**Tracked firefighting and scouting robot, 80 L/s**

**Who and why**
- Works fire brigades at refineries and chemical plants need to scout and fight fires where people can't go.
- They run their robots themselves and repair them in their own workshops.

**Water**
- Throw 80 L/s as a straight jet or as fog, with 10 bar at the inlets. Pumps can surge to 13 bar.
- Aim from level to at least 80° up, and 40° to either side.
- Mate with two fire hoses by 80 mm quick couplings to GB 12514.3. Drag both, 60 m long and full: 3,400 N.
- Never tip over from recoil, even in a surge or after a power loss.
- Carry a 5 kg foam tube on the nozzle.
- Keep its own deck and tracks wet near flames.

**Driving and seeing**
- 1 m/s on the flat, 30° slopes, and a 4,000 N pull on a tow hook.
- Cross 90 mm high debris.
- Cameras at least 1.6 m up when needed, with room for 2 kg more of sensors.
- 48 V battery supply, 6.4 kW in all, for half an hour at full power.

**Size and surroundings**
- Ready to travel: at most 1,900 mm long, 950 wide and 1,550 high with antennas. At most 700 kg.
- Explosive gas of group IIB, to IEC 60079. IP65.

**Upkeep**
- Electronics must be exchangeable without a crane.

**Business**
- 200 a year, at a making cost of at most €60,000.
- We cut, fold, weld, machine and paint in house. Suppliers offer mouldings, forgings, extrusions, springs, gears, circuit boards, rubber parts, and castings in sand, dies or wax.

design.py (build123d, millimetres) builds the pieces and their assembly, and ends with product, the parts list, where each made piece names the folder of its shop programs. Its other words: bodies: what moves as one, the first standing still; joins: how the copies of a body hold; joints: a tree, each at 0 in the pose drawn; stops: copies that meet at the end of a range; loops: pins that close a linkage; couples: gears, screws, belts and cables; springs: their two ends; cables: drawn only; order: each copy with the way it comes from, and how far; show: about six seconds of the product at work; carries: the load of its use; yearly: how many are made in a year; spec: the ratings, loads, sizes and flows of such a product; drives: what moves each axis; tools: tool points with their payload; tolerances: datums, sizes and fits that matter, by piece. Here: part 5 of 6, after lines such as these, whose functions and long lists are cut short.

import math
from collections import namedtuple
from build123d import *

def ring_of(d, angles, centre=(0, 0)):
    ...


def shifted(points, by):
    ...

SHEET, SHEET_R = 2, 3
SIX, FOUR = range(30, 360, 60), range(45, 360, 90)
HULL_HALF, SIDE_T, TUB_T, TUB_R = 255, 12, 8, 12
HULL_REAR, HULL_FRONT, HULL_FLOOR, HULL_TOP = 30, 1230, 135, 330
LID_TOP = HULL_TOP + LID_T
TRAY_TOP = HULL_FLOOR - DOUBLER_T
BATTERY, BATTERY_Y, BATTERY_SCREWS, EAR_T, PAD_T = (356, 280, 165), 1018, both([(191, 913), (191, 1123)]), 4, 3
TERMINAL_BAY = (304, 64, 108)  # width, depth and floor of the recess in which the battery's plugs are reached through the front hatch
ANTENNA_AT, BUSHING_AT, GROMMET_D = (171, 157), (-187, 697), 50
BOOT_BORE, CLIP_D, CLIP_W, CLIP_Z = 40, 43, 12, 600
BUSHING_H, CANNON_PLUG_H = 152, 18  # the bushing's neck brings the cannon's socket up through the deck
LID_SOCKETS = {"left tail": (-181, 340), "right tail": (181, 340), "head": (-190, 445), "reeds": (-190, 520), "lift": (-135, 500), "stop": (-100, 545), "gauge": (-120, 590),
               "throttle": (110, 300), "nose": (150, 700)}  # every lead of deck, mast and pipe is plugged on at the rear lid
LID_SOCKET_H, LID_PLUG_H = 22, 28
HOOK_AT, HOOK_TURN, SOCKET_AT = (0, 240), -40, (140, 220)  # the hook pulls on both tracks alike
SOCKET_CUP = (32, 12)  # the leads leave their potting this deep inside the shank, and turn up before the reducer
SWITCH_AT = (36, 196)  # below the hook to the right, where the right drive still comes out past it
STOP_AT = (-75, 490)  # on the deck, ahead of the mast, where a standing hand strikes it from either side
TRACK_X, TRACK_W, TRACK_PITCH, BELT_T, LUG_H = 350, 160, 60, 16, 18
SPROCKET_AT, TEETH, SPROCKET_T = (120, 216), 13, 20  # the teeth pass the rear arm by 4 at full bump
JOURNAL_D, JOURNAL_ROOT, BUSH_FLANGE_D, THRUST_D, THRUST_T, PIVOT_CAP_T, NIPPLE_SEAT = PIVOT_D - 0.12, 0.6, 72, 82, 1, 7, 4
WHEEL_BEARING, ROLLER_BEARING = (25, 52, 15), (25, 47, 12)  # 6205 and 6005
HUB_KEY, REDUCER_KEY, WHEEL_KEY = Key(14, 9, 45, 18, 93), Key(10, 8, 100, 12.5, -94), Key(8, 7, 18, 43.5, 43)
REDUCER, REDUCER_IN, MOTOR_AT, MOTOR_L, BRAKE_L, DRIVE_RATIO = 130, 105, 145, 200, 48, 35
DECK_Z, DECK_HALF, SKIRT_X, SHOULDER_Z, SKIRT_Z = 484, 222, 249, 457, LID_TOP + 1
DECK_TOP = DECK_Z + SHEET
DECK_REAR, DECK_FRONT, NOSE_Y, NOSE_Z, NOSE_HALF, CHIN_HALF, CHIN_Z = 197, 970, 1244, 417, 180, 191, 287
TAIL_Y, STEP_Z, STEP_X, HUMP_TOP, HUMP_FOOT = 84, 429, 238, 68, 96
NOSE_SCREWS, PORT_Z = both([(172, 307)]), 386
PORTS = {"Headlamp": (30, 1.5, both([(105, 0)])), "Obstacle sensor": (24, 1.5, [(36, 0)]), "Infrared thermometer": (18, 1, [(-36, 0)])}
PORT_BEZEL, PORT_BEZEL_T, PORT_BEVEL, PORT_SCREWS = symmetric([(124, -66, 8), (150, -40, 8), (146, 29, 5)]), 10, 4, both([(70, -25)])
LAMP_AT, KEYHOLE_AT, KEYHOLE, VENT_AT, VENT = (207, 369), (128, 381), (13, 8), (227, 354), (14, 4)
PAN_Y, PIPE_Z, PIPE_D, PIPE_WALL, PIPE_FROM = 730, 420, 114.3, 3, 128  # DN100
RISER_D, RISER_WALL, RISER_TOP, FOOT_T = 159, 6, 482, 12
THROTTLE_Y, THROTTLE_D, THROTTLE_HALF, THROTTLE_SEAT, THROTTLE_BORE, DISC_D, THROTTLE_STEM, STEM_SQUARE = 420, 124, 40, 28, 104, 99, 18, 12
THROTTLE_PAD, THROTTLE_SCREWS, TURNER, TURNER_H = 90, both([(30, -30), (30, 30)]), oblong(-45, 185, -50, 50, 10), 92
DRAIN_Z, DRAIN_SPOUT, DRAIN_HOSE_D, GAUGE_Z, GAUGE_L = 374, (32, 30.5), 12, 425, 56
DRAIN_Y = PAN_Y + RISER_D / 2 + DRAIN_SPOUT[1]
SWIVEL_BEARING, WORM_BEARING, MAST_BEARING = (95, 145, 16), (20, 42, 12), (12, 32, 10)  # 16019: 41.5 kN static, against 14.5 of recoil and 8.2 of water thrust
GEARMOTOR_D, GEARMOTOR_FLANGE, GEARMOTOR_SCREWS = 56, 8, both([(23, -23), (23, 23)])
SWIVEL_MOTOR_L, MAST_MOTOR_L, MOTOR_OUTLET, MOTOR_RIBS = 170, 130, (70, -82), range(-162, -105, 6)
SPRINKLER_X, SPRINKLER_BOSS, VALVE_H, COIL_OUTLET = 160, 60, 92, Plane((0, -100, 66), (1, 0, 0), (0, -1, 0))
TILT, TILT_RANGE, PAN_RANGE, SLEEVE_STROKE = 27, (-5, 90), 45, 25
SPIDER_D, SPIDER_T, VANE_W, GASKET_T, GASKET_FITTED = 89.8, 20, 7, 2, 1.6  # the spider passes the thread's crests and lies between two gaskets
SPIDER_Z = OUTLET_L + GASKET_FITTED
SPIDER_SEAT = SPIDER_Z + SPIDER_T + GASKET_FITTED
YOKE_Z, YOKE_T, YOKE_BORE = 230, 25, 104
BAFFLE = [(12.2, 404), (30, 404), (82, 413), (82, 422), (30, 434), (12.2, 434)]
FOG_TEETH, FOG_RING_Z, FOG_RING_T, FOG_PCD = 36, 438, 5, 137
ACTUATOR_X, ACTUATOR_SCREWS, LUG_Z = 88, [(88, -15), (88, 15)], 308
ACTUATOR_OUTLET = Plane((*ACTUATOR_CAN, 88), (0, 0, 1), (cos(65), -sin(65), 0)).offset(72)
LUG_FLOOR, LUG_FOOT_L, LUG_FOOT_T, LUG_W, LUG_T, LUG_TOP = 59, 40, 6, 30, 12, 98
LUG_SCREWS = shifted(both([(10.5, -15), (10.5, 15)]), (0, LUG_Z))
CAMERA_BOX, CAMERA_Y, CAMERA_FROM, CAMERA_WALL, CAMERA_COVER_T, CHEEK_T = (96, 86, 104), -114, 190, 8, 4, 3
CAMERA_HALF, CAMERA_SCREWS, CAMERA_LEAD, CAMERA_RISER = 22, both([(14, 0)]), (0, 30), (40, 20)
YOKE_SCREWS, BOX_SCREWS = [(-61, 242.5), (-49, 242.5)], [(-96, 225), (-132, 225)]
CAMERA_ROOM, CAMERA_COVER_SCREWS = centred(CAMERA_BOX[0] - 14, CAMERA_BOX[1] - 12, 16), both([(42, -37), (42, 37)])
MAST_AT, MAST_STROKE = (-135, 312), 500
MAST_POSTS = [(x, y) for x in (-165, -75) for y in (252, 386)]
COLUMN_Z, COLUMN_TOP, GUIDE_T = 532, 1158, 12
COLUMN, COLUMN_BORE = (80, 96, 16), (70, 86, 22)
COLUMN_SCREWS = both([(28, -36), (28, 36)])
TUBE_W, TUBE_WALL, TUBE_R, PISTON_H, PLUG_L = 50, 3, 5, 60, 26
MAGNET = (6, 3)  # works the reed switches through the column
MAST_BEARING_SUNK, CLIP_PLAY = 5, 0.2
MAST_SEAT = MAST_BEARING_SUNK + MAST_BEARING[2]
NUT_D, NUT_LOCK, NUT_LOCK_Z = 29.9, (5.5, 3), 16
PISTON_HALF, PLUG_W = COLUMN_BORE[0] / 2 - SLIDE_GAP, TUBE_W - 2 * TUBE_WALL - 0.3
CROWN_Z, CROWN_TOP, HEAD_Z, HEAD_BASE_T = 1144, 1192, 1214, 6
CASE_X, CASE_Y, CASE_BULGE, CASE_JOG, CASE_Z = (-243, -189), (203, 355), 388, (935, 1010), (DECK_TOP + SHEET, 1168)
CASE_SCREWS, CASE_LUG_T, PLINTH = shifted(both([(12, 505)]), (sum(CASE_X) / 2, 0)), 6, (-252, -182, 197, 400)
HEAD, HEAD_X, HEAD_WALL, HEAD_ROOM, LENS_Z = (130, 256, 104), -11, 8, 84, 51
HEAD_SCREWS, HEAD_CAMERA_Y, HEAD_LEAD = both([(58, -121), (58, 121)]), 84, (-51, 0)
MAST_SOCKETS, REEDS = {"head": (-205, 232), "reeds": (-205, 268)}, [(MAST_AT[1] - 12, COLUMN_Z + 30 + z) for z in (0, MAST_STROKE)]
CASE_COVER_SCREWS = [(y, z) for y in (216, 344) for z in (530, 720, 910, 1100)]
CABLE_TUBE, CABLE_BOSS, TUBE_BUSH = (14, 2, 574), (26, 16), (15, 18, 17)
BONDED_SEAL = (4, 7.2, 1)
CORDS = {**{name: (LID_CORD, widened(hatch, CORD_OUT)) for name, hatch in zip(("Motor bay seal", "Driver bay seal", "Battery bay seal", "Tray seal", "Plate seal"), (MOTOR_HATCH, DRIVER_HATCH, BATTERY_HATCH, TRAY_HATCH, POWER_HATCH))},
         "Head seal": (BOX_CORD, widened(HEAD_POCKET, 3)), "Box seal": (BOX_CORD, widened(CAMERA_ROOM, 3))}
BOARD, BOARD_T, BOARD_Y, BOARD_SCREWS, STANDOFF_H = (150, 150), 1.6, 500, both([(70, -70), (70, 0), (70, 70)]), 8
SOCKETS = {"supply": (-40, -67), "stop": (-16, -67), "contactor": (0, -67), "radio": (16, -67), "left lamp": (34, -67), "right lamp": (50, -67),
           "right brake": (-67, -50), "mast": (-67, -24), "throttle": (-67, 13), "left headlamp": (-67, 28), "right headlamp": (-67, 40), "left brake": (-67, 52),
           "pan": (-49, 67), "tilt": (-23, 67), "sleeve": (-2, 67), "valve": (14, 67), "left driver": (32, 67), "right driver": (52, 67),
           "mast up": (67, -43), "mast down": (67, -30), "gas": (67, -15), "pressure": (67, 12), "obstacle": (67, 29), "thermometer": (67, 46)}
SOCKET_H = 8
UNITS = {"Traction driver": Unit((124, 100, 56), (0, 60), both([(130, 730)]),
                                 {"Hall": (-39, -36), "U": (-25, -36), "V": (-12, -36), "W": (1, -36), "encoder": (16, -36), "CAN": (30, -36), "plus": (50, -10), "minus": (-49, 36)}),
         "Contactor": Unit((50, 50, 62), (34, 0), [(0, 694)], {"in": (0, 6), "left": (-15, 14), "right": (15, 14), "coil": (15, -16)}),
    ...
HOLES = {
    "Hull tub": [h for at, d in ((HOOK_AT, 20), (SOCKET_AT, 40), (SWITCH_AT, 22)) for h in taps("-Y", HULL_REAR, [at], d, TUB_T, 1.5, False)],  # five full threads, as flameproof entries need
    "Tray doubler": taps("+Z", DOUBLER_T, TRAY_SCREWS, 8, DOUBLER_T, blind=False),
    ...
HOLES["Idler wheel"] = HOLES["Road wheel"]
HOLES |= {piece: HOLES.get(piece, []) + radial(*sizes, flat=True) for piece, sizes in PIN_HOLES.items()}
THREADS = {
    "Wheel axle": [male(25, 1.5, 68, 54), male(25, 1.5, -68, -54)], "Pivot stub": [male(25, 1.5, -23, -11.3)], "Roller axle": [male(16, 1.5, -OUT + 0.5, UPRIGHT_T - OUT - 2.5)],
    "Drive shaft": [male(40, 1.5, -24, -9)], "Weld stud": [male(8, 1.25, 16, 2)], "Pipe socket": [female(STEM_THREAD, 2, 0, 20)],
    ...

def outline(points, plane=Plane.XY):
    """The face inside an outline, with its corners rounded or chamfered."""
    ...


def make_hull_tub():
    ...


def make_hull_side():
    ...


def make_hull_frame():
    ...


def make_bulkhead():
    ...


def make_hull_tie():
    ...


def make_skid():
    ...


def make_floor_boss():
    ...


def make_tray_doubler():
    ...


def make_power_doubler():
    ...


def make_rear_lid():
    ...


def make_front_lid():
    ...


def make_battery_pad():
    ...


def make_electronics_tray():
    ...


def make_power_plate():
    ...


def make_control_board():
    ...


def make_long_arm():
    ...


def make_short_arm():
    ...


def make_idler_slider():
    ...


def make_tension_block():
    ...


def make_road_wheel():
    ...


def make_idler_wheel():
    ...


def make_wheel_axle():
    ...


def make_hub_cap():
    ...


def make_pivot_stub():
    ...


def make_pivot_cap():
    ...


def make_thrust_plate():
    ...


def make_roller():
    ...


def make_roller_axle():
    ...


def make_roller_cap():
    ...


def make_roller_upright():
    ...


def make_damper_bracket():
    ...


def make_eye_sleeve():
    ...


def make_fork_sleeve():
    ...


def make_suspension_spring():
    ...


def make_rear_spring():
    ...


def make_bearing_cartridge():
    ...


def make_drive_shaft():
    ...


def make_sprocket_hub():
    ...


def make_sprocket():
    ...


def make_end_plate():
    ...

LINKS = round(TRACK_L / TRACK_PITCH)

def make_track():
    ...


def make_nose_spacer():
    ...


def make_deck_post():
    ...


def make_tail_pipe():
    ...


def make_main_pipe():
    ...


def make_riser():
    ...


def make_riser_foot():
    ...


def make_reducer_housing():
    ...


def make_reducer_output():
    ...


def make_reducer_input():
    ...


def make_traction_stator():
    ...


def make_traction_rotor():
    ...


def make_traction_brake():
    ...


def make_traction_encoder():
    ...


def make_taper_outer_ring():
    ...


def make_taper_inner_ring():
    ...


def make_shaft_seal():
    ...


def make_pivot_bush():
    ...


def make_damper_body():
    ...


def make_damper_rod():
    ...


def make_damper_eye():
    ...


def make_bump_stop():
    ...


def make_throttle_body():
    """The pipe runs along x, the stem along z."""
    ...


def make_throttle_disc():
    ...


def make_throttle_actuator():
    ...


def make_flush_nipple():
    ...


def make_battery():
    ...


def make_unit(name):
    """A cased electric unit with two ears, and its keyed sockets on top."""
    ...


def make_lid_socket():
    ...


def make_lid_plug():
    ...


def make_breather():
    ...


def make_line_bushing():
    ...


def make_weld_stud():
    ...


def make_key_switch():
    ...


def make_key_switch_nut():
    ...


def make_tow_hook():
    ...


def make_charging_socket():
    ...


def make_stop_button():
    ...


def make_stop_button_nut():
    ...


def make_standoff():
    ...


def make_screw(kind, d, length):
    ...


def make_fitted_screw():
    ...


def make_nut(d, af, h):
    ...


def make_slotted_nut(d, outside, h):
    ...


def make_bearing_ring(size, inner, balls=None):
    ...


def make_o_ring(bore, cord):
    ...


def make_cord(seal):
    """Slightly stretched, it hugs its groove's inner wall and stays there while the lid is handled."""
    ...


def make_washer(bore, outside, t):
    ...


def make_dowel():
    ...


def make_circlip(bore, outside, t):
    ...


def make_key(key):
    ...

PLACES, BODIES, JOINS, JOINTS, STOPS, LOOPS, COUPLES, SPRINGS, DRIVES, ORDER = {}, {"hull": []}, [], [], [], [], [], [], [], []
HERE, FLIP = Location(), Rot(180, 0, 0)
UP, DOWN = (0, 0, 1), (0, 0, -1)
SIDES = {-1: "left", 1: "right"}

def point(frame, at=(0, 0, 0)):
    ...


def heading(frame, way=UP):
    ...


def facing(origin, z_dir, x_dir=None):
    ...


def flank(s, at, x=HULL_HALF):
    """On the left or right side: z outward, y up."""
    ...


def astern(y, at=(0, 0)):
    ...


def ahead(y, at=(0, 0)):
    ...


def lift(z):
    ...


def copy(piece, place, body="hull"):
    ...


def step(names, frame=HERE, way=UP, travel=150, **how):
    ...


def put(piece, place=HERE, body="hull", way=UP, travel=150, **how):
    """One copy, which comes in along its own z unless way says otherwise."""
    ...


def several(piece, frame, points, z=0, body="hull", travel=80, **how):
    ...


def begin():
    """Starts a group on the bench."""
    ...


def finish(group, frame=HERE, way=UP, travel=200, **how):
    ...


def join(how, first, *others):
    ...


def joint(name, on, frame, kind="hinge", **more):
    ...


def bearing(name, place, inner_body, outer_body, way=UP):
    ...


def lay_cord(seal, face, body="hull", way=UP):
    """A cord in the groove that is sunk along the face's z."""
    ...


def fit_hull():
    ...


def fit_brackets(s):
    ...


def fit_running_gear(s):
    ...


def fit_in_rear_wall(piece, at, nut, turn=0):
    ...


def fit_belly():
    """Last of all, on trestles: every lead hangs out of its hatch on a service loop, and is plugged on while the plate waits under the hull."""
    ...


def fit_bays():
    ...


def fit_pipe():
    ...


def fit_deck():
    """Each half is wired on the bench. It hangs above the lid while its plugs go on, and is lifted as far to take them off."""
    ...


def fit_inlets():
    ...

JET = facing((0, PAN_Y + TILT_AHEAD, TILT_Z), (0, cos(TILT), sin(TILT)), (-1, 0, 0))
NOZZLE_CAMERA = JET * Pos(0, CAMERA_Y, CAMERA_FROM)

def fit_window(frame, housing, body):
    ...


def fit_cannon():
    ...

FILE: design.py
def fit_nozzle():
    begin()
    barrel = put("Nozzle barrel", JET, "tilt")
    behind = (GASKET_T + GASKET_FITTED) / 2
    put("Nozzle gasket", JET * lift(SPIDER_SEAT - behind), "tilt", DOWN)
    put("Spider", JET * lift(SPIDER_Z), "tilt", DOWN)
    put("Nozzle gasket", JET * lift(SPIDER_Z - behind), "tilt", DOWN)
    put("Baffle stem", JET, "tilt", travel=320)
    put("Nut M12", JET * lift(SPIDER_Z) * FLIP, "tilt")
    finish("barrel", JET)
    join("clamp", put("Nozzle yoke", JET * lift(YOKE_Z), "tilt", travel=240), barrel)
    put("Cap screw M6x25", JET * Pos(-70, 13, YOKE_Z + YOKE_T / 2) * Rot(-90, 0, 0), "tilt")
    for z in (347, 367):
        put("O-ring 95x3", JET * lift(z), "tilt")
    sleeve = put("Nozzle sleeve", JET, "sleeve", travel=200)
    put("Sleeve lug", JET, "sleeve", path=[[3 * v for v in heading(JET, (1, 0, 0))], [160 * v for v in heading(JET, (0, -1, 0))]])
    several("Cap screw M4x12", JET * flank(1, (0, 0), LUG_FLOOR), LUG_SCREWS, LUG_FOOT_T, "sleeve", travel=20)
    mount = JET * Pos(ACTUATOR_X, 0, YOKE_Z)
    actuator = [copy("Actuator case", mount, "tilt"), copy("Actuator rod", mount, "sleeve")]
    step(actuator, JET, DOWN, 80)
    several("Cap screw M5x20", JET, ACTUATOR_SCREWS, YOKE_Z + YOKE_T - 13, "tilt", travel=35)
    put("Cap screw M6x20", JET * Pos(ACTUATOR_X, 0, LUG_Z + LUG_T / 2), "sleeve", travel=40)
    put("Fog ring", JET * lift(FOG_RING_Z), "sleeve")
    several("Button screw M4x12", JET, ring_of(FOG_PCD, FOUR), FOG_RING_Z + FOG_RING_T, "sleeve")
    put("Baffle", JET, "tilt")
    put("Dome nut", JET * lift(BAFFLE[-1][1]), "tilt")
    joint("sleeve", "tilt", JET * lift(350), "slide", range=[-SLEEVE_STROKE, 0])
    STOPS.extend([{"joint": "sleeve", "at": 0, "between": actuator}, {"joint": "sleeve", "at": -SLEEVE_STROKE, "between": [sleeve, barrel]}])
    DRIVES.append({"joint": "sleeve", "by": actuator, "rated": 600, "peak": 600, "speed": 6, "brake": True})  # no brake but its self-locking screw

    begin()
    box = put("Camera box", NOZZLE_CAMERA, "tilt")
    join("weld", put("Camera visor", NOZZLE_CAMERA * ahead(CAMERA_BOX[1] / 2, (0, CAMERA_BOX[2] - 26)), "tilt"), box)
    fit_window(NOZZLE_CAMERA * lift(CAMERA_BOX[2]), box, "tilt")
    lay_cord("Box seal", NOZZLE_CAMERA, "tilt", DOWN)
    begin()
    put("Camera cover", NOZZLE_CAMERA * lift(-CAMERA_COVER_T), "tilt")
    put("Conduit gland", NOZZLE_CAMERA * Pos(*CAMERA_LEAD, -CAMERA_COVER_T) * FLIP, "tilt")
    put("Camera", NOZZLE_CAMERA, "tilt")
    several("Bonded seal", NOZZLE_CAMERA * FLIP, CAMERA_SCREWS, CAMERA_COVER_T, "tilt")
    several("Button screw M4x12", NOZZLE_CAMERA * FLIP, CAMERA_SCREWS, CAMERA_COVER_T + BONDED_SEAL[2], "tilt")
    finish("camera back", JET, DOWN)
    several("Button screw M4x12", NOZZLE_CAMERA * FLIP, CAMERA_COVER_SCREWS, CAMERA_COVER_T, "tilt")
    cheeks = [JET * facing((s * (CAMERA_BOX[0] / 2 + CHEEK_T), 0, 0), (s, 0, 0), (0, 1, 0)) for s in SIDES]
    for s, cheek in zip(SIDES, cheeks):
        put("Camera cheek", cheek * (lift(-CHEEK_T) if s > 0 else FLIP), "tilt", (0, 0, s))
        several("Button screw M4x10", cheek, [(y, s * z) for y, z in BOX_SCREWS], body="tilt")
    finish("nozzle camera", JET, (0, -1, 0), 45)
    for s, cheek in zip(SIDES, cheeks):
        several("Button screw M4x10", cheek, [(y, s * z) for y, z in YOKE_SCREWS], body="tilt", travel=25)


MAST = Pos(*MAST_AT, 0)
HEAD_FRAME = MAST * Pos(HEAD_X, 0, HEAD_Z + HEAD_BASE_T)

def fit_mast():
    begin()  # TIG welded corners
    shell = put("Case shell")
    join("press", shell, *several("Clinch nut", flank(1, (0, 0), CASE_X[0]), CASE_COVER_SCREWS))
    wall = join("weld", put("Case wall", flank(1, (0, 0), CASE_X[1])), shell)
    join("weld", put("Case front", Pos(0, 0.1, 0), way=(0, 1, 0)), shell, wall)
    several("Case grommet", flank(1, (0, 0), CASE_X[1]), REEDS)
    finish("cable case")
    several("Button screw M5x8", astern(CASE_Y[0] - SHEET), CASE_SCREWS, travel=25)
    several("Button screw M5x8", ahead(CASE_Y[1] + SHEET + 0.1), [(-x, z) for x, z in CASE_SCREWS])

    begin()
    foot = put("Mast foot", MAST * lift(DECK_TOP))
    seat = MAST * lift(COLUMN_Z - MAST_SEAT)
    rings = bearing("Mast bearing", seat, "mast screw", "hull")
    join("press", foot, rings[1])
    put("Circlip 32", seat * lift(MAST_BEARING[2] + CLIP_PLAY + 0.05))
    screw = [copy("Lead screw", MAST * lift(COLUMN_Z), "mast screw"), copy("Lead nut", MAST * lift(COLUMN_Z), "mast")]
    step(screw)
    join("press", screw[0], rings[0])
    put("Circlip 12", seat * FLIP * lift(CLIP_PLAY + 0.05), "mast screw")
    motor = [copy("Mast motor", MAST * lift(DECK_TOP) * Rot(0, 0, 90)), copy("Mast motor shaft", MAST * lift(DECK_TOP), "mast screw")]
    step(motor, way=DOWN)
    several("Cap screw M4x16", MAST * lift(DECK_TOP) * FLIP, GEARMOTOR_SCREWS, GEARMOTOR_FLANGE)
    piston = put("Mast piston", MAST * lift(COLUMN_Z), "mast", travel=600)
    put("Set screw M5x20", MAST * flank(1, (0, COLUMN_Z + NUT_LOCK_Z), NUT_D / 2 - NUT_LOCK[1] + 20), "mast")
    put("Magnet", MAST * flank(-1, (-12, COLUMN_Z + 30), PISTON_HALF - MAGNET[1]), "mast")  # shut in its pocket by the column's wall
    put("Mast tube", MAST * lift(COLUMN_Z + PISTON_H), "mast", travel=600)
    for face in (astern(-TUBE_W / 2), ahead(TUBE_W / 2)):
        put("Button screw M5x16", MAST * face * Pos(0, COLUMN_Z + PISTON_H + 12), "mast")
    column = put("Mast column", MAST * lift(COLUMN_Z), travel=720)
    several("Cap screw M5x40", MAST * lift(DECK_TOP + 18) * FLIP, COLUMN_SCREWS)
    stop = put("Button screw M6x12", MAST * flank(-1, (0, COLUMN_Z + PISTON_H + MAST_STROKE + 3), COLUMN[0] / 2))
    join("glue", column, *(put("Reed switch", flank(-1, at, COLUMN[0] / 2 - MAST_AT[0])) for at in REEDS))
    finish("mast")
    several("Cap screw M6x30", HERE, MAST_POSTS, DECK_TOP + 18)
    put("Mast guide", MAST * lift(COLUMN_TOP))
    join("press", put("Mast crown", MAST * lift(CROWN_Z)), put("Tube bush", MAST * Pos(HEAD_X + HEAD_LEAD[0], 0, CROWN_TOP)))
    several("Cap screw M5x40", MAST, COLUMN_SCREWS, CROWN_TOP - 6)

    begin()
    base = put("Head base", HEAD_FRAME * lift(-HEAD_BASE_T), "mast")
    ends = [HEAD_FRAME, HEAD_FRAME * Rot(0, 0, 180)]
    for end in ends:
        put("Camera riser", end * Pos(0, HEAD_CAMERA_Y), "mast")
        put("Camera", end * ahead(HEAD_CAMERA_Y - 30, (0, LENS_Z)), "mast", (0, 1, 0))
        screws = shifted(CAMERA_SCREWS, (0, -HEAD_CAMERA_Y))
        several("Bonded seal", end * FLIP, screws, HEAD_BASE_T, "mast")
        several("Cap screw M4x45", end * FLIP, screws, HEAD_BASE_T + BONDED_SEAL[2], "mast")
    join("glue", put("Cable tube", HEAD_FRAME * Pos(*HEAD_LEAD, -HEAD_BASE_T - CABLE_TUBE[2]), "mast", DOWN), base)  # epoxy, which also pots the cable
    lay_cord("Head seal", HEAD_FRAME, "mast")
    housing = put("Head housing", HEAD_FRAME, "mast")
    several("Cap screw M4x16", HEAD_FRAME * FLIP, HEAD_SCREWS, HEAD_BASE_T, "mast")
    for end in ends:
        fit_window(end * ahead(HEAD[1] / 2, (0, LENS_Z)), housing, "mast")
    put("Microphone", HEAD_FRAME * ahead(HEAD[1] / 2, (-42, 16)), "mast")
    put("Gas probe", HEAD_FRAME * lift(HEAD[2]), "mast")
    finish("head", travel=CABLE_TUBE[2] + 20)
    several("Mast plug", HERE, MAST_SOCKETS.values(), CASE_Z[0] + 5, path=[[0, 0, 30], [0, 20, 0], [-100, 0, 0]])
    cover = flank(1, (0, 0), CASE_X[0] - 2 * SHEET)
    put("Case cover", cover, way=DOWN)
    several("Button screw M4x8", cover * FLIP, [(y, -z) for y, z in CASE_COVER_SCREWS])
    for face in (astern(-TUBE_W / 2), ahead(TUBE_W / 2)):
        put("Button screw M5x12", MAST * face * Pos(0, HEAD_Z - 12), "mast", travel=30)
    joint("mast", "hull", MAST * lift(COLUMN_Z + PISTON_H), "slide", range=[0, MAST_STROKE])
    joint("mast screw", "hull", seat * lift(MAST_BEARING[2] / 2))
    STOPS.extend([{"joint": "mast", "at": 0, "between": [piston, foot]}, {"joint": "mast", "at": MAST_STROKE, "between": [piston, stop]}])
    COUPLES.append({"follows": "mast screw", "drive": "mast", "ratio": -360 / 4, "between": screw, "unit": True})
    # 0.8 N m at 420 rpm on a 4 mm lead, 35% efficient, and the peak at the bridge's 2.9 A. There is no brake but the self-locking screw
    DRIVES.append({"joint": "mast", "by": motor, "rated": 440, "peak": 610, "speed": 28, "brake": True})


fit_hull()
fit_in_rear_wall("Tow hook", HOOK_AT, "Thin nut M20", HOOK_TURN)
put("Charging socket", astern(HULL_REAR, SOCKET_AT))
for side in SIDES:
    fit_brackets(side)
for side in SIDES:
    fit_running_gear(side)
fit_in_rear_wall("Key switch", SWITCH_AT, "Key switch nut")
fit_bays()
fit_pipe()
fit_deck()
fit_inlets()
fit_cannon()
fit_nozzle()
fit_mast()
fit_belly()

YELLOW, GREY, BLACK, BRONZE = "#e9d20a paint", "#8b8d8e paint", "#141416 paint", "#a38c5a paint"
STEEL, S355, DC01, C45, CRMO, INOX = "mild steel S235", "structural steel S355", "steel DC01", "steel C45", "alloy steel 42CrMo4", "stainless steel 304"
ALU, ALU_SHEET, ALU_PROFILE, ALU_CAST = "aluminium 6061-T6", "aluminium 5052-H32", "aluminium 6063-T6", "aluminium A356"
MADE = [
    (S355, GREY, ["Hull tub", "Hull side", "Hull frame", "Hull tie", "Skid", "Bulkhead", "Tray doubler", "Power doubler", "Rear lid", "Front lid"]),
    (STEEL, GREY, ["Floor boss", "Nose spacer", "Deck post", "Tail lug"]),
    ("rubber EPDM", "black rubber", ["Battery pad", "Nozzle gasket"]),
    (ALU_SHEET, "aluminium", ["Electronics tray", "Power plate"]),
    ("FR4", "green plastic", ["Control board"]),
    ("ductile iron", BRONZE, ["Long arm", "Short arm", "Idler slider"]),
    (S355, BRONZE, ["Tension block", "Damper bracket", "Roller upright"]),
    (ALU, BRONZE, ["Road wheel", "Idler wheel", "Hub cap", "Pivot cap", "Roller", "Roller cap"]),
    (C45, BRONZE, ["Pivot stub"]),
    (C45, "zinc steel", ["Wheel axle", "Roller axle", "Bearing cartridge", "Sprocket hub", "End plate"]),
    ("wear steel 450 HB", BLACK, ["Sprocket"]),
    (CRMO, "steel", ["Drive shaft", "Worm"]),
    ("spring steel", BLACK, ["Suspension spring", "Rear spring"]),
    (DC01, YELLOW, ["Rear deck", "Front deck", "Deck rib", "Nose", "Left step", "Right step", "Pipe hump", "Tail wall", "Inlet plate", "Mast plinth", "Plinth gusset", "Case shell", "Case cover", "Case front", "Case wall"]),
    (STEEL, YELLOW, ["Bonnet", "Deck rail", "Case lug"]),
    (INOX, "stainless steel", ["Main pipe", "Tail pipe", "Pipe socket", "Pipe saddle", "Riser", "Riser foot", "Riser flange", "Swivel spigot", "Baffle stem", "Fog ring", "Eye sleeve", "Fork sleeve"]),
    (INOX, "stainless steel", ["Rating plate", "Notice plate", "Lid plate"]),
    (ALU_CAST, YELLOW, ["Manifold", "Rise elbow", "Return bend", "Outlet elbow"]),
    (ALU, YELLOW, ["Port bezel", "Swivel housing", "Swivel cap", "Worm cover", "Nozzle yoke", "Camera box"]),
    (ALU_SHEET, YELLOW, ["Camera cover", "Camera cheek", "Camera visor"]),
    (ALU, BLACK, ["Inlet collar", "Inlet ball", "Ball nut", "Ball socket", "Hose coupling", "Coupling collar", "Release ring", "Hand knob", "Sprinkler body", "Sprinkler cap", "Nozzle barrel", "Nozzle sleeve", "Sleeve lug", "Baffle"]),
    ("stainless spring steel 301", "stainless steel", ["Thrust plate"]),
    ("phosphor bronze", "bronze", ["Worm wheel"]),
    (ALU, GREY, ["Coupling ring", "Mast foot", "Mast crown", "Head base", "Head housing"]),
    (ALU, "aluminium", ["Window bezel", "Camera riser", "Spider"]),
    (ALU_PROFILE, GREY, ["Mast column"]),
    (ALU_PROFILE, "aluminium", ["Mast tube", "Cable tube"]),
    ("acetal (POM)", "black plastic", ["Mast guide", "Mast piston", "Lock pad"]),
]
# What is sold as one unit: its name, then each of its pieces with finish and grams.
BOUGHT = {
    f"endless rubber track belt {TRACK_W} x {TRACK_PITCH} x {LINKS}, steel cords and inserts, flame-retardant": {"Track": ("black rubber", 19000)},
    "bevel-planetary reducer 35:1, size 130, hollow output 35 with two keyways, 600 N m": {"Reducer housing": ("#30507a paint", 11500), "Reducer input": ("steel", 1100), "Reducer output": ("steel", 1900)},
    "brushless motor 48 V 3 kW 3000 rpm, frame 130, Hall sensors": {"Traction stator": (BLACK, 8500), "Traction rotor": ("steel", 4000)},
    "spring-applied holding brake 23 N m, 24 V 30 W, bore 20, with incremental encoder": {"Traction brake": ("zinc steel", 3100), "Traction encoder": ("black plastic", 150)},
    "taper roller bearing 30208, 40 x 80 x 19.75": {"Taper cup": ("ground steel", 139), "Taper cone": ("ground steel", 281)},
    "rotary shaft seal 50 x 80 x 10, double lip, NBR": {"Shaft seal": ("black rubber", 45)},
    "flanged bronze bush 60 x 65 x 30, flange 72, with grease grooves": {"Pivot bush": ("bronze", 145)},
    "hydraulic coil-over damper, 180 between eye and fork, stroke 26": {"Damper body": ("blackened steel", 420), "Damper rod": ("chrome", 85)},
    "screw-on eye M10 with spring seat 46": {"Damper eye": ("blackened steel", 220)},
    "hardened clamping washer 17 x 35 x 5": {"Slider washer": ("zinc steel", 29)},
    "polyurethane bump stop 24 x 21 for a 12 rod": {"Bump stop": ("black rubber", 9)},
    "deep groove ball bearing 16019, 95 x 145 x 16, 41.5 kN": {"Swivel bearing inner": ("ground steel", 330), "Swivel bearing outer": ("ground steel", 560)},
    "flameproof planetary gear motor 56 mm, 24 V 60 W, 60 rpm, 5 N m, multi-turn absolute encoder": {"Swivel motor": (BLACK, 1500), "Swivel motor shaft": ("steel", 33)},
    "flameproof planetary gear motor 56 mm, 24 V 50 W, 420 rpm, 0.8 N m, encoder": {"Mast motor": (BLACK, 1000), "Mast motor shaft": ("steel", 42)},
    "lead screw Tr16 x 4, machined end with circlip groove, round bronze nut with locking hole": {"Lead screw": ("steel", 740), "Lead nut": ("bronze", 130)},
    "flameproof electric linear actuator Ex db IIB T4, 24 V 15 W, 600 N, 6 mm/s, stroke 25, end switches inside, IP67": {"Actuator case": (BLACK, 1100), "Actuator rod": ("stainless steel", 100)},
    "flameproof solenoid valve G3/4, normally open, 24 V 10 W, 16 bar": {"Sprinkler valve": ("stainless steel", 650), "Valve coil": (BLACK, 420)},
    "butterfly control valve DN100 PN16, swing-through disc, graphite packing, socket-weld ends": {"Throttle body": ("stainless steel", 2500), "Throttle disc": ("stainless steel", 690)},
    "flameproof quarter-turn actuator Ex db IIB T4, 24 V 40 W, 50 N m, spring return in 2 s, set point 0 to 5 V, in-position contact": {"Throttle actuator": (GREY, 4600), "Throttle drive": ("steel", 190)},
    "dual-flap check valve insert DN65, stainless": {"Check valve": ("stainless steel", 230)},
    "automatic drain valve R1/2, shuts above 0.3 bar, PN16, swivelling hose tail": {"Drain valve": ("stainless steel", 150)},
    "intrinsically safe pressure transmitter Ex ib IIB T4, R1/4, 0 to 25 bar, 24 V 8 mA, output 0 to 5 V": {"Pressure transmitter": ("stainless steel", 95)},
    "rotary shaft seal 12 x 22 x 4, NBR": {"Worm seal": ("black rubber", 2)},
    "grease nipple DIN 71412 A M6, stainless": {"Grease nipple": ("stainless steel", 3)},
    "flush grease nipple DIN 3405 A M6, stainless": {"Flush nipple": ("stainless steel", 2)},
    "shoulder screw ISO 7379 12 x 25, thread M10, class 12.9": {"Fitted screw": ("blackened steel", 48)},
    "bonded sealing washer for M4, 7.2 x 1, stainless with NBR lip": {"Bonded seal": ("stainless steel", 0.2)},
    "grease relief valve M6, 0.3 bar, stainless": {"Weep valve": ("stainless steel", 3)},
    "lithium battery pack 48 V 80 Ah with BMS protection, thermistor, fused charge port that is dead without a charger, and on-off input": {"Battery": ("#27496d paint", 32000)},
    "brushless motor driver 48 V, 80 A, 160 A peak, CAN": {"Traction driver": ("aluminium", 1300)},
    "sealed contactor 250 A, 24 V coil, with precharge": {"Contactor": ("black plastic", 430)},
    "fuse block 80 V: main fuse 200 A, two of 15 A, minus bar": {"Main fuse": ("black plastic", 160)},
    "DC converter 48 V to 24 V, 20 A": {"Converter 24 V": ("aluminium", 520)},
    "DC converter 48 V to 12 V, 8 A, with safety barriers": {"Converter 12 V": ("aluminium", 240)},
    "video encoder and radio, 12 V 15 W, four inputs and antenna port behind Ex ib barriers": {"Video radio": (BLACK, 260)},
    "control radio modem 12 V 5 W, antenna port behind an Ex ib barrier": {"Control radio": (BLACK, 170)},
    "flameproof keyed socket Ex db IIB, 17 poles, thread M25 x 1.5, potted leads": {"Lid socket": ("nickel", 95)},
    "flameproof keyed plug Ex db IIB, 17 poles, locking ring M22 x 1, potted back shell, IP67": {"Lid plug": ("nickel", 55)},
    "flameproof breather M25 x 1.5, sintered flame arrester, IP66": {"Breather": ("stainless steel", 110)},
    "flameproof line bushing M25 x 1.5, long neck, keyed 24-pole socket": {"Line bushing": ("nickel", 420)},
    "flameproof keyed 24-pole plug Ex db IIB, locking ring M36 x 1.5, potted back shell with long boot, IP67": {"Cannon plug": (BLACK, 120), "Cable boot": ("black rubber", 23)},
    "conduit gland M12 x 1 for 18 mm conduit": {"Conduit gland": ("nickel", 40)},
    "worm-drive hose clip DIN 3017, 32 to 50 x 12, stainless": {"Hose clip": ("stainless steel", 24)},
    "rubber grommet, hole 50, bore 44": {"Deck grommet": ("black rubber", 11)},
    "forged tow hook 2 t with latch, shank M20 x 1.5": {"Tow hook": ("zinc steel", 680)},
    "flameproof charging socket Ex db IIB, 48 V 30 A, M40 x 1.5, screw cap; its insert with potted leads draws out from the front": {"Charging socket": ("stainless steel", 450)},
    "emergency stop button 22 mm, flameproof, IP67, 2 NC": {"Stop button": ("red plastic", 70), "Stop button nut": ("black plastic", 4)},
    "key switch 22 mm, flameproof, 2 positions, maintained, 1 NO": {"Key switch": ("chrome", 56), "Key switch nut": ("black plastic", 3)},
    "keyed panel socket M12, 17 poles, thread M16 x 1.5, potted lead, IP67": {"Mast socket": ("nickel", 22)},
    "keyed cable plug M12, 17 poles, IP67": {"Mast plug": ("black plastic", 14)},
    "flanged polymer bush 15 x 18 x 17": {"Tube bush": ("black plastic", 2)},
    "weld stud ISO 13918 M8 x 16": {"Weld stud": ("steel", 6)},
    **{f"silicone O-ring, cord {cord.d}, {round(0.985 * outline(line).outer_wire().length, -1):.0f} round": {seal: ("black rubber", round(outline(line).outer_wire().length * cord.d ** 2 / 1100, 1))} for seal, (cord, line) in CORDS.items()},
    "whip antenna 820 mm, two coils, M16 base": {"Video antenna": ("#2a2a2c paint", 260)},
    "whip antenna 950 mm, one coil, M16 base": {"Control antenna": ("#2a2a2c paint", 260)},
    "flameproof LED warning lamp 24 V 3 W, side stud M16": {"Lamp base": ("stainless steel", 300), "Lamp dome": ("#c01818 plastic", 35)},
    "encapsulated LED headlamp Ex mb IIB T4, 24 V 6 W, M30": {"Headlamp": ("chrome", 90)},
    "intrinsically safe ultrasonic obstacle sensor Ex ib IIB T4, 24 V 20 mA, M24, output 0 to 5 V": {"Obstacle sensor": ("nickel", 80)},
    "intrinsically safe infrared thermometer Ex ib IIB T4, 24 V 20 mA, M18, output 0 to 5 V": {"Infrared thermometer": ("stainless steel", 60)},
    "intrinsically safe gas sensor probe Ex ib IIB T4, 5 V, M12": {"Gas probe": ("stainless steel", 30)},
    "intrinsically safe microphone Ex ib IIB T4, 12 V, M12": {"Microphone": ("stainless steel", 30)},
    "intrinsically safe block camera Ex ib IIB T4, 12 V 3 W, 44 x 44 x 64": {"Camera": ("black plastic", 140)},
    "toughened glass disc 56 x 6": {"Window": ("clear", 37)},
    "rubber grommet, hole 8, bore 4": {"Case grommet": ("black rubber", 0.4)},
    "magnetic reed sensor 28 x 8 x 6": {"Reed switch": ("black plastic", 4)},
    "hexagon standoff M3 x 8, male-female, brass": {"Standoff": ("brass", 2)},
    "slotted lock nut KM5, M25 x 1.5, self-locking": {"Slotted nut KM5": ("zinc steel", 28)},
    "slotted lock nut KM8, M40 x 1.5, self-locking": {"Slotted nut KM8": ("zinc steel", 85)},
    "shaft circlip DIN 471 12 x 1, groove 11.5 x 1.1": {"Circlip 12": ("blackened steel", 0.5)},
    "bore circlip DIN 472 32 x 1.2, groove 33.7 x 1.3": {"Circlip 32": ("blackened steel", 2.3)},
    "shaft circlip DIN 471 25 x 1.2, groove 23.9 x 1.3": {"Circlip 25": ("blackened steel", 2)},
    "shaft circlip DIN 471 95 x 3, groove 91.5 x 3.15": {"Circlip 95": ("blackened steel", 49)},
    "parallel key DIN 6885 14 x 9 x 45": {"Hub key": ("steel", 42)},
    "parallel key DIN 6885 10 x 8 x 100": {"Reducer key": ("steel", 61)},
    "parallel key DIN 6885 8 x 7 x 18": {"Wheel key": ("steel", 7)},
}
MATERIALS = {**dict.fromkeys(CORDS, "silicone"), "Bump stop": "TPU", "Weld stud": STEEL, "Tube bush": "acetal (POM)", "Slider washer": C45, "Throttle body": INOX, "Throttle disc": INOX,
             "Nut M12": INOX, "Dome nut": INOX, "Case grommet": "rubber EPDM", "Cable boot": "rubber EPDM", "Track": "rubber NR", "Shaft seal": "rubber NBR", "Worm seal": "rubber NBR", "Deck grommet": "rubber EPDM", "Window": "glass", "Circlip 12": "spring steel", "Circlip 25": "spring steel", "Circlip 32": "spring steel", "Circlip 95": "spring steel"}
SCREW_STANDARDS = {"Cap": "ISO4762", "Button": "ISO7380", "Sunk": "ISO10642", "Hex": "ISO4017", "Set": "ISO4026"}
STANDARD = {"Magnet": "MAGNET 6x3", "Dowel": "ISO8734 10x20", "Clinch nut": "CLINCH M4", "Nut M8": "ISO4032 M8", "Nut M12": "ISO4032 M12", "Thin nut M20": "ISO4035 M20x1.5", "Thin nut M10": "ISO4035 M10", "Thin nut M16": "ISO4035 M16x1.5", "Dome nut": "DIN1587 M12",
            **{f"{name} bearing {ring}": "BEARING " + size for name, size in (("Wheel", "6205"), ("Roller", "6005"), ("Worm", "6004"), ("Mast", "6201")) for ring in ("inner", "outer")},
            **{name: f"{SCREW_STANDARDS[name.split()[0]]} {name.split()[-1]}" for name in PLACES if " screw M" in name},
            **{name: "ORING " + name.split()[-1] for name in PLACES if name.startswith("O-ring")}}
PIECES = {**{name: {"folder": name.lower().replace(" ", "_"), "material": material, "finish": look} for material, look, names in MADE for name in names},
          **{name: {"bought": unit, "finish": look, "grams": grams} for unit, parts in BOUGHT.items() for name, (look, grams) in parts.items()},
          **{name: {"bought": standard} for name, standard in STANDARD.items()}}
for piece, entry in PIECES.items():
    tapped = [{"male": False, "d": h.d, "pitch": h.pitch, "from": list(h.at), "to": list(h.at + h.way * h.depth)} for h in HOLES.get(piece, []) if h.kind == "tap"]
    if tapped or piece in THREADS:
        entry["threads"] = THREADS.get(piece, []) + tapped
    if piece in MATERIALS:
        entry["material"] = MATERIALS[piece]
    if piece.startswith("Circlip"):
        entry["flexible"] = True

# Rails
#   48 V, 200 A  battery - fuse block - contactor - both traction drivers (80 A each, 160 A peak); each driver's minus returns to the battery
#   24 V, 20 A   fuse block - converter - control board (14 A in all); 5 V, 0.5 A on the board for controller, encoders and gas probe; both converters return by the fuse block's minus bar
#   24 V, 12 A   the board's drive rail, behind its 16 A stop relay: the four bridges, both brakes and the throttle
#   12 V, 8 A    fuse block - converter - both radios; the video radio feeds the three cameras and the microphone
# Drivers and inputs
#   traction motors, their Hall sensors and encoders: traction drivers, by three 16 mm2 phases and two screened leads; CAN from the board
#   brakes (1.25 A each), contactor, valve, headlamps and warning lamps: the board's low-side switches, by two-core leads; each branch has a resettable fuse
#   pan, tilt, mast and sleeve motors: the board's four bridges, limited to 2.9 A; each encoder shares its motor's cable
#   throttle actuator (1.7 A): the drive rail through a fuse; its set point and in-position contact share the lead; the inclinometer is on the board
#   reed switches, gas probe, obstacle sensor, thermometer and pressure transmitter: the board's inputs, by one lead each. These circuits are intrinsically safe: every core passes a zener barrier
#   the mast's plugs carry only such circuits; all else outside the hull is flameproof or encapsulated
#   key switch: the battery's on-off input, which takes every rail down; charging socket: the battery's fused charge port
#   stop button: one contact breaks the contactor's coil, which cuts both track drives; the other the stop relay's coil, which cuts pan, tilt, sleeve and mast and lets brakes and throttle close
CABLES = []
RED, BLUE, ORANGE, SHEATH = "red plastic", "blue plastic", "orange plastic", "black rubber"
TERMINALS_Y = BATTERY_Y - BATTERY[1] / 2 + TERMINAL_BAY[1]
STRANDS = [Vector(1, 1, 1), Vector(-1, -1, 1), Vector(1, -1, -1), Vector(-1, 1, -1)]  # four leads lie side by side whichever way they run


def laid(d, *corners, body="hull"):
    """Straight runs, joined by bends of over three diameters' radius."""
    corners = [Vector(c) for c in corners]
    ways = [(b - a).normalized() for a, b in zip(corners, corners[1:])]
    points = [(corners[0], ways[0])]
    for here, before, after in zip(corners[1:], ways, ways[1:]):
        reach = 3.2 * d * math.tan(math.radians(before.get_angle(after) / 2))
        points += [(here - before * reach, before), (here + after * reach, after)]
    return [(body, *p) for p in [*points, (corners[-1], ways[-1])]]


def cable(d, *through, look=SHEATH):
    CABLES.append({"d": d, "finish": look, "through": [[body, [round(v, 2) for v in at], [round(v, 4) for v in Vector(way).normalized()]] for body, at, way in through]})


def wire(d, *corners, look=SHEATH):
    cable(d, *laid(d, *corners), look=look)


def socket(unit, name, copy_=0):
    if unit == "board":
        return Vector(*SOCKETS[name], STANDOFF_H + BOARD_T) + (0, BOARD_Y, TRAY_TOP)
    size, _, places, sockets = UNITS[unit]
    return Vector(*places[copy_], TRAY_TOP) + (*sockets[name], size[2] + SOCKET_H)


def rise(at, z):
    return [Vector(at), Vector(*tuple(at)[:2], z)]


def drop(at, z):
    return rise(at, z)[::-1]


def paid_out(unit, name, d, z, way=None):
    """From a socket on the tray up to z, through a hairpin that pays out when the tray is let down. On the board the hairpins point inward, in two tiers."""
    at = socket(unit, name)
    level = at.Z + 26
    if unit == "board":
        x, y = SOCKETS[name]
        way, level = ((-x, 0), level) if abs(x) > abs(y) else ((0, -y), level + 54)
    low, out, up = rise(at, level)[1], Vector(way).normalized() * 62, Vector(0, 0, 6.5 * d)
    return [at, low, low + out, low + out + up, low + up, rise(at, z)[1]]


def overshot(at, d, z, ahead_by):
    """Into a socket on the power plate: the lead runs past it at z and doubles back, which pays out when the plate is let down."""
    tip, low = at + (0, ahead_by, z - at.Z), z - max(6.5 * d, 58)
    return [tip, rise(tip, low)[1], *drop(at, low)]


def under_lid(name, z, off=(0, 0)):
    return rise(Vector(*LID_SOCKETS[name], HULL_TOP) + off, z)


def into_plug(name, z, off=(0, 0)):
    return drop(Vector(*LID_SOCKETS[name], LID_TOP + LID_SOCKET_H + LID_PLUG_H) + off, z)


def strand(k, d, *corners):
    return [Vector(c) + STRANDS[k] * d / 2 for c in corners]


def on(frame, body, at, way):
    return body, point(frame, at), heading(frame, way)


def wire_supply():
    fuse = {name: socket("Main fuse", name) for name in UNITS["Main fuse"].sockets}
    wire(11, (fuse["in"].X, TERMINALS_Y, 290), *overshot(fuse["in"], 11, 290, -72), look=RED)
    wire(11, *rise(fuse["out"], 250), *drop(socket("Contactor", "in"), 250), look=RED)
    wire(7, (fuse["minus"].X, TERMINALS_Y, 290), *overshot(fuse["minus"], 7, 290, -68), look=BLUE)
    wire(4, *paid_out("board", "contactor", 4, 268), (6, 600, 268), *drop(socket("Contactor", "coil"), 268))
    wire(5, (SWITCH_AT[0], HULL_REAR + 45, SWITCH_AT[1]), (SWITCH_AT[0], 105, SWITCH_AT[1]), (25, 170, 302), (25, 600, 302), (37, 660, 302), (37, TERMINALS_Y, 302))
    wire(7, *rise(fuse["24 V"], 302), *paid_out("Converter 24 V", "in", 7, 302, (1, 0))[::-1])
    wire(6, *rise(fuse["12 V"], 302), *paid_out("Converter 12 V", "in", 6, 302, (1, 0))[::-1])
    wire(7, *rise(socket("Converter 24 V", "out"), 205), *drop(socket("board", "supply"), 205))
    for name, radio in (("video", "Video radio"), ("control", "Control radio")):
        wire(5, *rise(socket("Converter 12 V", name), 215), *drop(socket(radio, "supply"), 215))
    wire(4, *rise(socket("Control radio", "data"), 200), (50, 385, 200), *drop(socket("board", "radio"), 205))
    for s, look in ((-1, BLUE), (1, RED)):
        x, y, z, beside = SOCKET_AT[0] + 4 * s, HULL_REAR + TUB_T, SOCKET_AT[1], 200 + 4 * s
        wire(6, (x, y - SOCKET_CUP[1], z), (x, y + 8, z), (x, y + 8, 292), (x, 100, 292), (beside, 220, 292), (beside, 790, 292), (x, 825, 292), (x, TERMINALS_Y, 292), look=look)
    wire(6, *rise((*STOP_AT, DECK_TOP - 48), 362), (STOP_AT[0], 600, 362), (STOP_AT[0], 600, 440), *into_plug("stop", 440))
    wire(6, *under_lid("stop", 292), (-45, 470, 292), *paid_out("board", "stop", 6, 292)[::-1])
    gauge = 12 - RISER_D / 2 - GAUGE_L
    wire(4, (gauge, PAN_Y - 10.5, GAUGE_Z), *into_plug("gauge", GAUGE_Z))
    wire(4, *under_lid("gauge", 276), (-75, 542, 276), (40, 542, 276), *paid_out("board", "pressure", 4, 276)[::-1])
    wire(6, (THROTTLE_PAD + 20, THROTTLE_Y + TURNER[0][0] - 24, PIPE_Z), *into_plug("throttle", PIPE_Z))
    wire(6, *under_lid("throttle", 296), (70, 420, 284), (40, 485, 282), *paid_out("board", "throttle", 6, 282)[::-1])


def wire_drive(s):
    driver = {name: socket("Traction driver", name, s > 0) for name in UNITS["Traction driver"].sockets}
    x, y, z = s * (HULL_HALF - REDUCER_IN), SPROCKET_AT[0] + MOTOR_AT, SPROCKET_AT[1]
    top = z + 72
    wire(10, *rise(socket("Contactor", SIDES[s]), 258), *drop(driver["plus"], 258), look=RED)
    wire(10, (s * 105, TERMINALS_Y, top), (s * 105, 880, top), (driver["minus"].X, 810, top), *overshot(driver["minus"], 10, top, -75), look=BLUE)
    for name, offset, d, look in (("Hall", -22, 5, SHEATH), ("U", -10, 9, ORANGE), ("V", 3, 9, ORANGE), ("W", 16, 9, ORANGE)):
        wire(d, (x + offset, y + 170, top), (driver[name].X, 615, top), *overshot(driver[name], d, top, 80), look=look)
    wire(5, (x + 12, y + MOTOR_L + BRAKE_L + 24, z), (x + 12, 565, z), (driver["encoder"].X, 610, 274), *overshot(driver["encoder"], 5, 274, 70))
    wire(4, *paid_out("board", f"{SIDES[s]} driver", 4, 270), (socket("board", f"{SIDES[s]} driver").X, 606, 260), (driver["CAN"].X, 606, 260), *overshot(driver["CAN"], 4, 280, 50))
    wire(4, (x - s * 56, y + MOTOR_L + 24, z + 31), (x - s * 72, y + MOTOR_L + 24, z + 31), *paid_out("board", f"{SIDES[s]} brake", 4, z + 31)[::-1])


def wire_deck():
    for s, radio in ((-1, "Video radio"), (1, "Control radio")):
        tail, stud = f"{SIDES[s]} tail", (s * ANTENNA_AT[0], ANTENNA_AT[1], STEP_Z + SHEET - 14)
        x, lamp = LID_SOCKETS[tail][0], socket("board", f"{SIDES[s]} lamp")
        wire(5, *rise(stud, 358), (x, 200, 358), (x, 300, 358), (x, 300, 391), (x, 215, 391), (x, 215, 424), *into_plug(tail, 424, (0, -3)))
        wire(5, *under_lid(tail, 292, (0, -3)), *paid_out(radio, "antenna", 5, 292, (-s, 0))[::-1])
        wire(4, (s * LAMP_AT[0], TAIL_Y + 12, LAMP_AT[1]), (s * 213, 410, LAMP_AT[1]), (s * 213, 410, 424), *into_plug(tail, 424, (0, 3)))
        wire(4, *under_lid(tail, 312, (0, 3)), (s * 100, 345, 312), (s * 60, 350, 288), (lamp.X, 395, 270), *paid_out("board", f"{SIDES[s]} lamp", 4, 270)[::-1])
    names, (x0, y0) = ("right headlamp", "left headlamp", "obstacle", "thermometer"), LID_SOCKETS["nose"]
    for k, (name, (x, _)) in enumerate(zip(names, (p for _, _, points in PORTS.values() for p in points))):
        *pin, tier = STRANDS[k] * 2.5
        wire(5, *paid_out("board", name, 5, 258 + 6 * k), *strand(k, 5, (88, 598, 299), (x0, 598, 300)), *under_lid("nose", 300 + tier, tuple(pin))[::-1])
        wire(5, *into_plug("nose", 412 + tier, tuple(pin))[::-1], *strand(k, 5, (x0, y0 - 70, 412), (x0, y0 - 70, 450), (x0, 1000, 450)),
             (-x, 1180, PORT_Z), (-x, NOSE_Y + SHEET + PORT_BEZEL_T - 30, PORT_Z))


def wire_mast():
    (x, y), outlet_z = MAST_AT, DECK_TOP + MOTOR_OUTLET[1]
    # The motor's lead lies in a bight, so that it reaches up through the deck and is plugged on before the mast is set down
    wire(7, (x, y + MOTOR_OUTLET[0], outlet_z), (x, 420, outlet_z), (-150, 490, 465), (-160, 610, 465), (-160, 610, 418), *into_plug("lift", 418))
    wire(7, *under_lid("lift", 304), *paid_out("board", "mast", 7, 304)[::-1])
    head, reeds = (Vector(*at, CASE_Z[0]) for at in MAST_SOCKETS.values())
    for s, name, (y, z) in zip((1, -1), ("mast down", "mast up"), REEDS):
        pin, off = reeds + (0, 1.6 * s, 0), (0, -1.6 * s)
        wire(3, (x - COLUMN[0] / 2 - 6, y, z), (pin.X, y, z), (pin.X, pin.Y, z), pin + (0, 0, 47))
        wire(3, *rise(pin - (0, 0, 14), 460 + 1.6 * s), (pin.X, 572 + 1.6 * s, 460 + 1.6 * s), (pin.X, 572 + 1.6 * s, 404 - 1.6 * s), *into_plug("reeds", 404 - 1.6 * s, (0, 1.6 * s)))
        wire(3, *under_lid("reeds", 288 + 1.6 * s, off), *paid_out("board", name, 3, 288 + 1.6 * s)[::-1])
    lead = Vector(point(HEAD_FRAME, (*HEAD_LEAD, 0)))
    # One cable with two coaxial and six plain cores: up the back of the case, where it is tied, down into the loop that pays out the stroke, and up the tube
    cable(7, *laid(7, *rise(head + (0, 0, 47), 560), (-226, 216, 660), (-226, 216, 1130), (-226, 262, 1130), (-226, 262, 900)), *laid(7, (lead.X, lead.Y, 600), lead + (0, 0, 4), body="mast"))
    ends = [(("board", "gas"), [(0, 0, 60), (0, 0, HEAD[2] - 24)], 60), (("Video radio", "rear"), [(-10, -25, 40), (0, 30 - HEAD_CAMERA_Y, 40)], 40),
            (("Video radio", "microphone"), [(-42, 40, 16), (-42, HEAD[1] / 2 - 24, 16)], 16), (("Video radio", "front"), [(-10, 25, 40), (0, HEAD_CAMERA_Y - 30, 40)], 40)]
    for k, (start, inside, height) in enumerate(ends):
        *pin, tier = STRANDS[k] * 2
        wire(4, *paid_out(*start, 4, 270, (1, -2)), *strand(k, 4, (-100, LID_SOCKETS["head"][1], 310)), *under_lid("head", 310 + tier, tuple(pin))[::-1])
        wire(4, *strand(k, 4, *rise(head - (0, 0, 16), 447), (head.X, 540, 447), (head.X, 540, 417)), *into_plug("head", 417 + tier, tuple(pin)))
        cable(2.5, *laid(2.5, *strand(k, 2.5, lead + (0, 0, 3), lead + (0, 0, height)), *(point(HEAD_FRAME, p) for p in inside), body="mast"))

def wire_cannon():
    x, y = BUSHING_AT
    for k, end in enumerate([("Video radio", "nozzle"), *(("board", name) for name in ("pan", "tilt", "sleeve", "valve"))]):
        lane, row = x + 5.2 * (k - 2), 560 + 5.2 * k
        wire(5, (lane, y, HULL_TOP), (lane, y, 300), (lane, row, 300), (-85, row, 300), *paid_out(*end, 5, 280 + 3.5 * k, (1, -2))[::-1])
    top = LID_TOP + BUSHING_H + CANNON_PLUG_H
    coil, pan_motor, tilt_motor = PLACES["Valve coil"][0] * COIL_OUTLET.location, *(motor * facing((MOTOR_OUTLET[0], 0, MOTOR_OUTLET[1]), (1, 0, 0)) for motor in PLACES["Swivel motor"])
    tails = [[("pan", (112, 880, 552), (0, 1, 0)), ("pan", (112, 1020, 610), (0, 1, 1.2)), on(tilt_motor, "pan", (0, 0, 0), DOWN)],
             [("pan", (158, 715, 592), (0.2, -1, 0)), on(coil, "pan", (0, 0, 20), DOWN), on(coil, "pan", (0, 0, 0), DOWN)],
             [on(pan_motor, "pan", (0, 0, 12), DOWN), on(pan_motor, "pan", (0, 0, 0), DOWN)],
             [on(JET, "tilt", (76, -30, 130), (0, -0.3, 1)), on(JET, "tilt", (105, -54, 225), (0.5, -0.6, 1)), on(JET, "tilt", (146, -84, 290), (0.5, 0, 1)),
              on(PLACES["Actuator case"][0] * ACTUATOR_OUTLET.location, "tilt", (0, 0, 0), DOWN)]]
    for k, tail in enumerate(tails):
        foot, deck, loop, flange, bend = strand(k, 10, (x, y - 9, top), (x, y - 9, 620), (-85, 775, 690), (-10, 798, 610), (80, 788, 602))
        across = [("pan", flange, (1, 0, -0.1)), ("pan", bend, (1, -0.1, -0.15))] if tail[0][0] == "pan" else []
        cable(10, ("hull", (foot.X, foot.Y, top), UP), ("hull", deck, UP), ("pan", loop, (0.6, 0.5, -1)), *across, *tail)
    gland = PLACES["Conduit gland"][0]
    cable(18, ("hull", (x, y + 11, top), UP), ("hull", (x, y + 11, CLIP_Z + CLIP_W), UP), ("pan", (-185, 835, 668), (0, 1, -0.6)), ("pan", (-100, 935, 560), (1, 0.6, 0)),  # slack for all of pan and tilt
          on(gland, "tilt", (0, 0, 50), DOWN), on(gland, "tilt", (0, 0, 20), DOWN))
    cable(3, *laid(3, point(gland, (0, 0, 12)), point(gland, (0, 0, -30)), point(NOZZLE_CAMERA, (0, CAMERA_HALF, 44)), body="tilt"))


wire_supply()
for side in SIDES:
    wire_drive(side)
wire_deck()
wire_mast()
wire_cannon()
wire(DRAIN_HOSE_D, (DRAIN_SPOUT[0], DRAIN_Y, DRAIN_Z), (100, DRAIN_Y, DRAIN_Z), (200, DRAIN_Y, SKIRT_Z + 11), (HULL_HALF + 8, DRAIN_Y, SKIRT_Z + 11))
CAP = Vector(SOCKET_AT[0], HULL_REAR, SOCKET_AT[1])  # the charging cap's keeper chain
cable(3, ("hull", CAP + (0, -50, -6), DOWN), ("hull", CAP + (0, -24, -78), (0, 1, 0)), ("hull", CAP + (0, -3, -33), UP), look="stainless steel")


def placed(name, shape):
    return [place * shape for place in PLACES[name]]


if __name__ == "__main__":
    assembly = Compound(children=[
        *placed("Hull tub", make_hull_tub()),  # Hull tub
        *placed("Floor boss", make_floor_boss()),  # Floor boss
        *placed("Tray doubler", make_tray_doubler()),  # Tray doubler
        *placed("Power doubler", make_power_doubler()),  # Power doubler
        *placed("Nose spacer", make_nose_spacer()),  # Nose spacer
        *placed("Hull side", make_hull_side()),  # Hull side
        *placed("Bulkhead", make_bulkhead()),  # Bulkhead
        *placed("Hull tie", make_hull_tie()),  # Hull tie
        *placed("Skid", make_skid()),  # Skid
        *placed("Hull frame", make_hull_frame()),  # Hull frame
        *placed("Tow hook", make_tow_hook()),  # Tow hook
        *placed("Thin nut M20", make_nut(20, 30, 10)),  # Thin nut M20
        *placed("Charging socket", make_charging_socket()),  # Charging socket
        *placed("Slotted nut KM8", make_slotted_nut(40, 58, 9)),  # Slotted nut KM8
        *placed("Pivot stub", make_pivot_stub()),  # Pivot stub
        *placed("O-ring 25x2", make_o_ring(25, 2)),  # O-ring 25x2
        *placed("O-ring 81x2", make_o_ring(81, 2)),  # O-ring 81x2
        *placed("Slotted nut KM5", make_slotted_nut(25, 38, 7)),  # Slotted nut KM5
        *placed("Tension block", make_tension_block()),  # Tension block
        *placed("Dowel", make_dowel()),  # Dowel
        *placed("Cap screw M12x60", make_screw("Cap", 12, 60)),  # Cap screw M12x60
        *placed("Sunk screw M12x25", make_screw("Sunk", 12, 25)),  # Sunk screw M12x25
        *placed("Slider washer", make_washer(17, 35, 5)),  # Slider washer
        *placed("Cap screw M10x30", make_screw("Cap", 10, 30)),  # Cap screw M10x30
        *placed("Idler slider", make_idler_slider()),  # Idler slider
        *placed("Wheel axle", make_wheel_axle()),  # Wheel axle
        *placed("Wheel bearing inner", make_bearing_ring(WHEEL_BEARING, True)),  # Wheel bearing inner
        *placed("Wheel bearing outer", make_bearing_ring(WHEEL_BEARING, False)),  # Wheel bearing outer
        *placed("Idler wheel", make_idler_wheel()),  # Idler wheel
        *placed("Set screw M10x50", make_screw("Set", 10, 50)),  # Set screw M10x50
        *placed("Thin nut M10", make_nut(10, 16, 5)),  # Thin nut M10
        *placed("Hex screw M16x45", make_screw("Hex", 16, 45)),  # Hex screw M16x45
        *placed("Hub cap", make_hub_cap()),  # Hub cap
        *placed("Cap screw M5x20", make_screw("Cap", 5, 20)),  # Cap screw M5x20
        *placed("Long arm", make_long_arm()),  # Long arm
        *placed("Pivot bush", make_pivot_bush()),  # Pivot bush
        *placed("Road wheel", make_road_wheel()),  # Road wheel
        *placed("Fork sleeve", make_fork_sleeve()),  # Fork sleeve
        *placed("Damper body", make_damper_body()),  # Damper body
        *placed("Damper rod", make_damper_rod()),  # Damper rod
        *placed("Suspension spring", make_suspension_spring()),  # Suspension spring
        *placed("Rear spring", make_rear_spring()),  # Rear spring
        *placed("Bump stop", make_bump_stop()),  # Bump stop
        *placed("Damper eye", make_damper_eye()),  # Damper eye
        *placed("Eye sleeve", make_eye_sleeve()),  # Eye sleeve
        *placed("Cap screw M10x40", make_screw("Cap", 10, 40)),  # Cap screw M10x40
        *placed("Pivot cap", make_pivot_cap()),  # Pivot cap
        *placed("Thrust plate", make_thrust_plate()),  # Thrust plate
        *placed("Flush nipple", make_flush_nipple()),  # Flush nipple
        *placed("O-ring 72x3", make_o_ring(BUSH_FLANGE_D, 3)),  # O-ring 72x3
        *placed("Sunk screw M5x16", make_screw("Sunk", 5, 16)),  # Sunk screw M5x16
        *placed("Damper bracket", make_damper_bracket()),  # Damper bracket
        *placed("Cap screw M10x70", make_screw("Cap", 10, 70)),  # Cap screw M10x70
        *placed("Short arm", make_short_arm()),  # Short arm
        *placed("Roller upright", make_roller_upright()),  # Roller upright
        *placed("Cap screw M10x25", make_screw("Cap", 10, 25)),  # Cap screw M10x25
        *placed("Roller axle", make_roller_axle()),  # Roller axle
        *placed("Roller", make_roller()),  # Roller
        *placed("Roller bearing inner", make_bearing_ring(ROLLER_BEARING, True)),  # Roller bearing inner
        *placed("Roller bearing outer", make_bearing_ring(ROLLER_BEARING, False)),  # Roller bearing outer
        *placed("Circlip 25", make_circlip(23.9, 30, 1.2)),  # Circlip 25
        *placed("Roller cap", make_roller_cap()),  # Roller cap
        *placed("Cap screw M4x16", make_screw("Cap", 4, 16)),  # Cap screw M4x16
        *placed("Reducer housing", make_reducer_housing()),  # Reducer housing
        *placed("Reducer input", make_reducer_input()),  # Reducer input
        *placed("Reducer output", make_reducer_output()),  # Reducer output
        *placed("Traction stator", make_traction_stator()),  # Traction stator
        *placed("Traction rotor", make_traction_rotor()),  # Traction rotor
        *placed("Cap screw M8x25", make_screw("Cap", 8, 25)),  # Cap screw M8x25
        *placed("Traction brake", make_traction_brake()),  # Traction brake
        *placed("Traction encoder", make_traction_encoder()),  # Traction encoder
        *placed("Cap screw M6x60", make_screw("Cap", 6, 60)),  # Cap screw M6x60
        *placed("Bearing cartridge", make_bearing_cartridge()),  # Bearing cartridge
        *placed("Taper cup", make_taper_outer_ring()),  # Taper cup
        *placed("Drive shaft", make_drive_shaft()),  # Drive shaft
        *placed("Taper cone", make_taper_inner_ring()),  # Taper cone
        *placed("Shaft seal", make_shaft_seal()),  # Shaft seal
        *placed("O-ring 90x2", make_o_ring(90, 2)),  # O-ring 90x2
        *placed("Reducer key", make_key(REDUCER_KEY)),  # Reducer key
        *placed("Hub key", make_key(HUB_KEY)),  # Hub key
        *placed("Sprocket hub", make_sprocket_hub()),  # Sprocket hub
        *placed("Sprocket", make_sprocket()),  # Sprocket
        *placed("End plate", make_end_plate()),  # End plate
        *placed("Fitted screw", make_fitted_screw()),  # Fitted screw
        *placed("Track", make_track()),  # Track
        *placed("Stop button", make_stop_button()),  # Stop button
        *placed("Stop button nut", make_stop_button_nut()),  # Stop button nut
        *placed("Key switch", make_key_switch()),  # Key switch
        *placed("Key switch nut", make_key_switch_nut()),  # Key switch nut
        *placed("Electronics tray", make_electronics_tray()),  # Electronics tray
        *placed("Tray seal", make_cord("Tray seal")),  # Tray seal
        *placed("Converter 24 V", make_unit("Converter 24 V")),  # Converter 24 V
        *placed("Converter 12 V", make_unit("Converter 12 V")),  # Converter 12 V
        *placed("Video radio", make_unit("Video radio")),  # Video radio
        *placed("Control radio", make_unit("Control radio")),  # Control radio
        *placed("Button screw M4x8", make_screw("Button", 4, 8)),  # Button screw M4x8
        *placed("Standoff", make_standoff()),  # Standoff
        *placed("Control board", make_control_board()),  # Control board
        *placed("Cap screw M3x6", make_screw("Cap", 3, 6)),  # Cap screw M3x6
        *placed("Sunk screw M8x20", make_screw("Sunk", 8, 20)),  # Sunk screw M8x20
        *placed("Power plate", make_power_plate()),  # Power plate
        *placed("Plate seal", make_cord("Plate seal")),  # Plate seal
        *placed("Traction driver", make_unit("Traction driver")),  # Traction driver
        *placed("Contactor", make_unit("Contactor")),  # Contactor
        *placed("Main fuse", make_unit("Main fuse")),  # Main fuse
        *placed("Battery pad", make_battery_pad()),  # Battery pad
        *placed("Battery", make_battery()),  # Battery
        *placed("Cap screw M8x12", make_screw("Cap", 8, 12)),  # Cap screw M8x12
        *placed("Rear lid", make_rear_lid()),  # Rear lid
        *placed("Deck post", make_deck_post()),  # Deck post
        *placed("Weld stud", make_weld_stud()),  # Weld stud
        *placed("Motor bay seal", make_cord("Motor bay seal")),  # Motor bay seal
        *placed("Driver bay seal", make_cord("Driver bay seal")),  # Driver bay seal
        *placed("Front lid", make_front_lid()),  # Front lid
        *placed("Battery bay seal", make_cord("Battery bay seal")),  # Battery bay seal
        *placed("Lid socket", make_lid_socket()),  # Lid socket
        *placed("Lid plug", make_lid_plug()),  # Lid plug
        *placed("Breather", make_breather()),  # Breather
        *placed("Line bushing", make_line_bushing()),  # Line bushing
        *placed("Riser foot", make_riser_foot()),  # Riser foot
        *placed("Riser", make_riser()),  # Riser
        *placed("Main pipe", make_main_pipe()),  # Main pipe
        *placed("Tail pipe", make_tail_pipe()),  # Tail pipe
        *placed("Throttle body", make_throttle_body()),  # Throttle body
        *placed("Throttle disc", make_throttle_disc()),  # Throttle disc
        *placed("Throttle actuator", make_throttle_actuator()),  # Throttle actuator
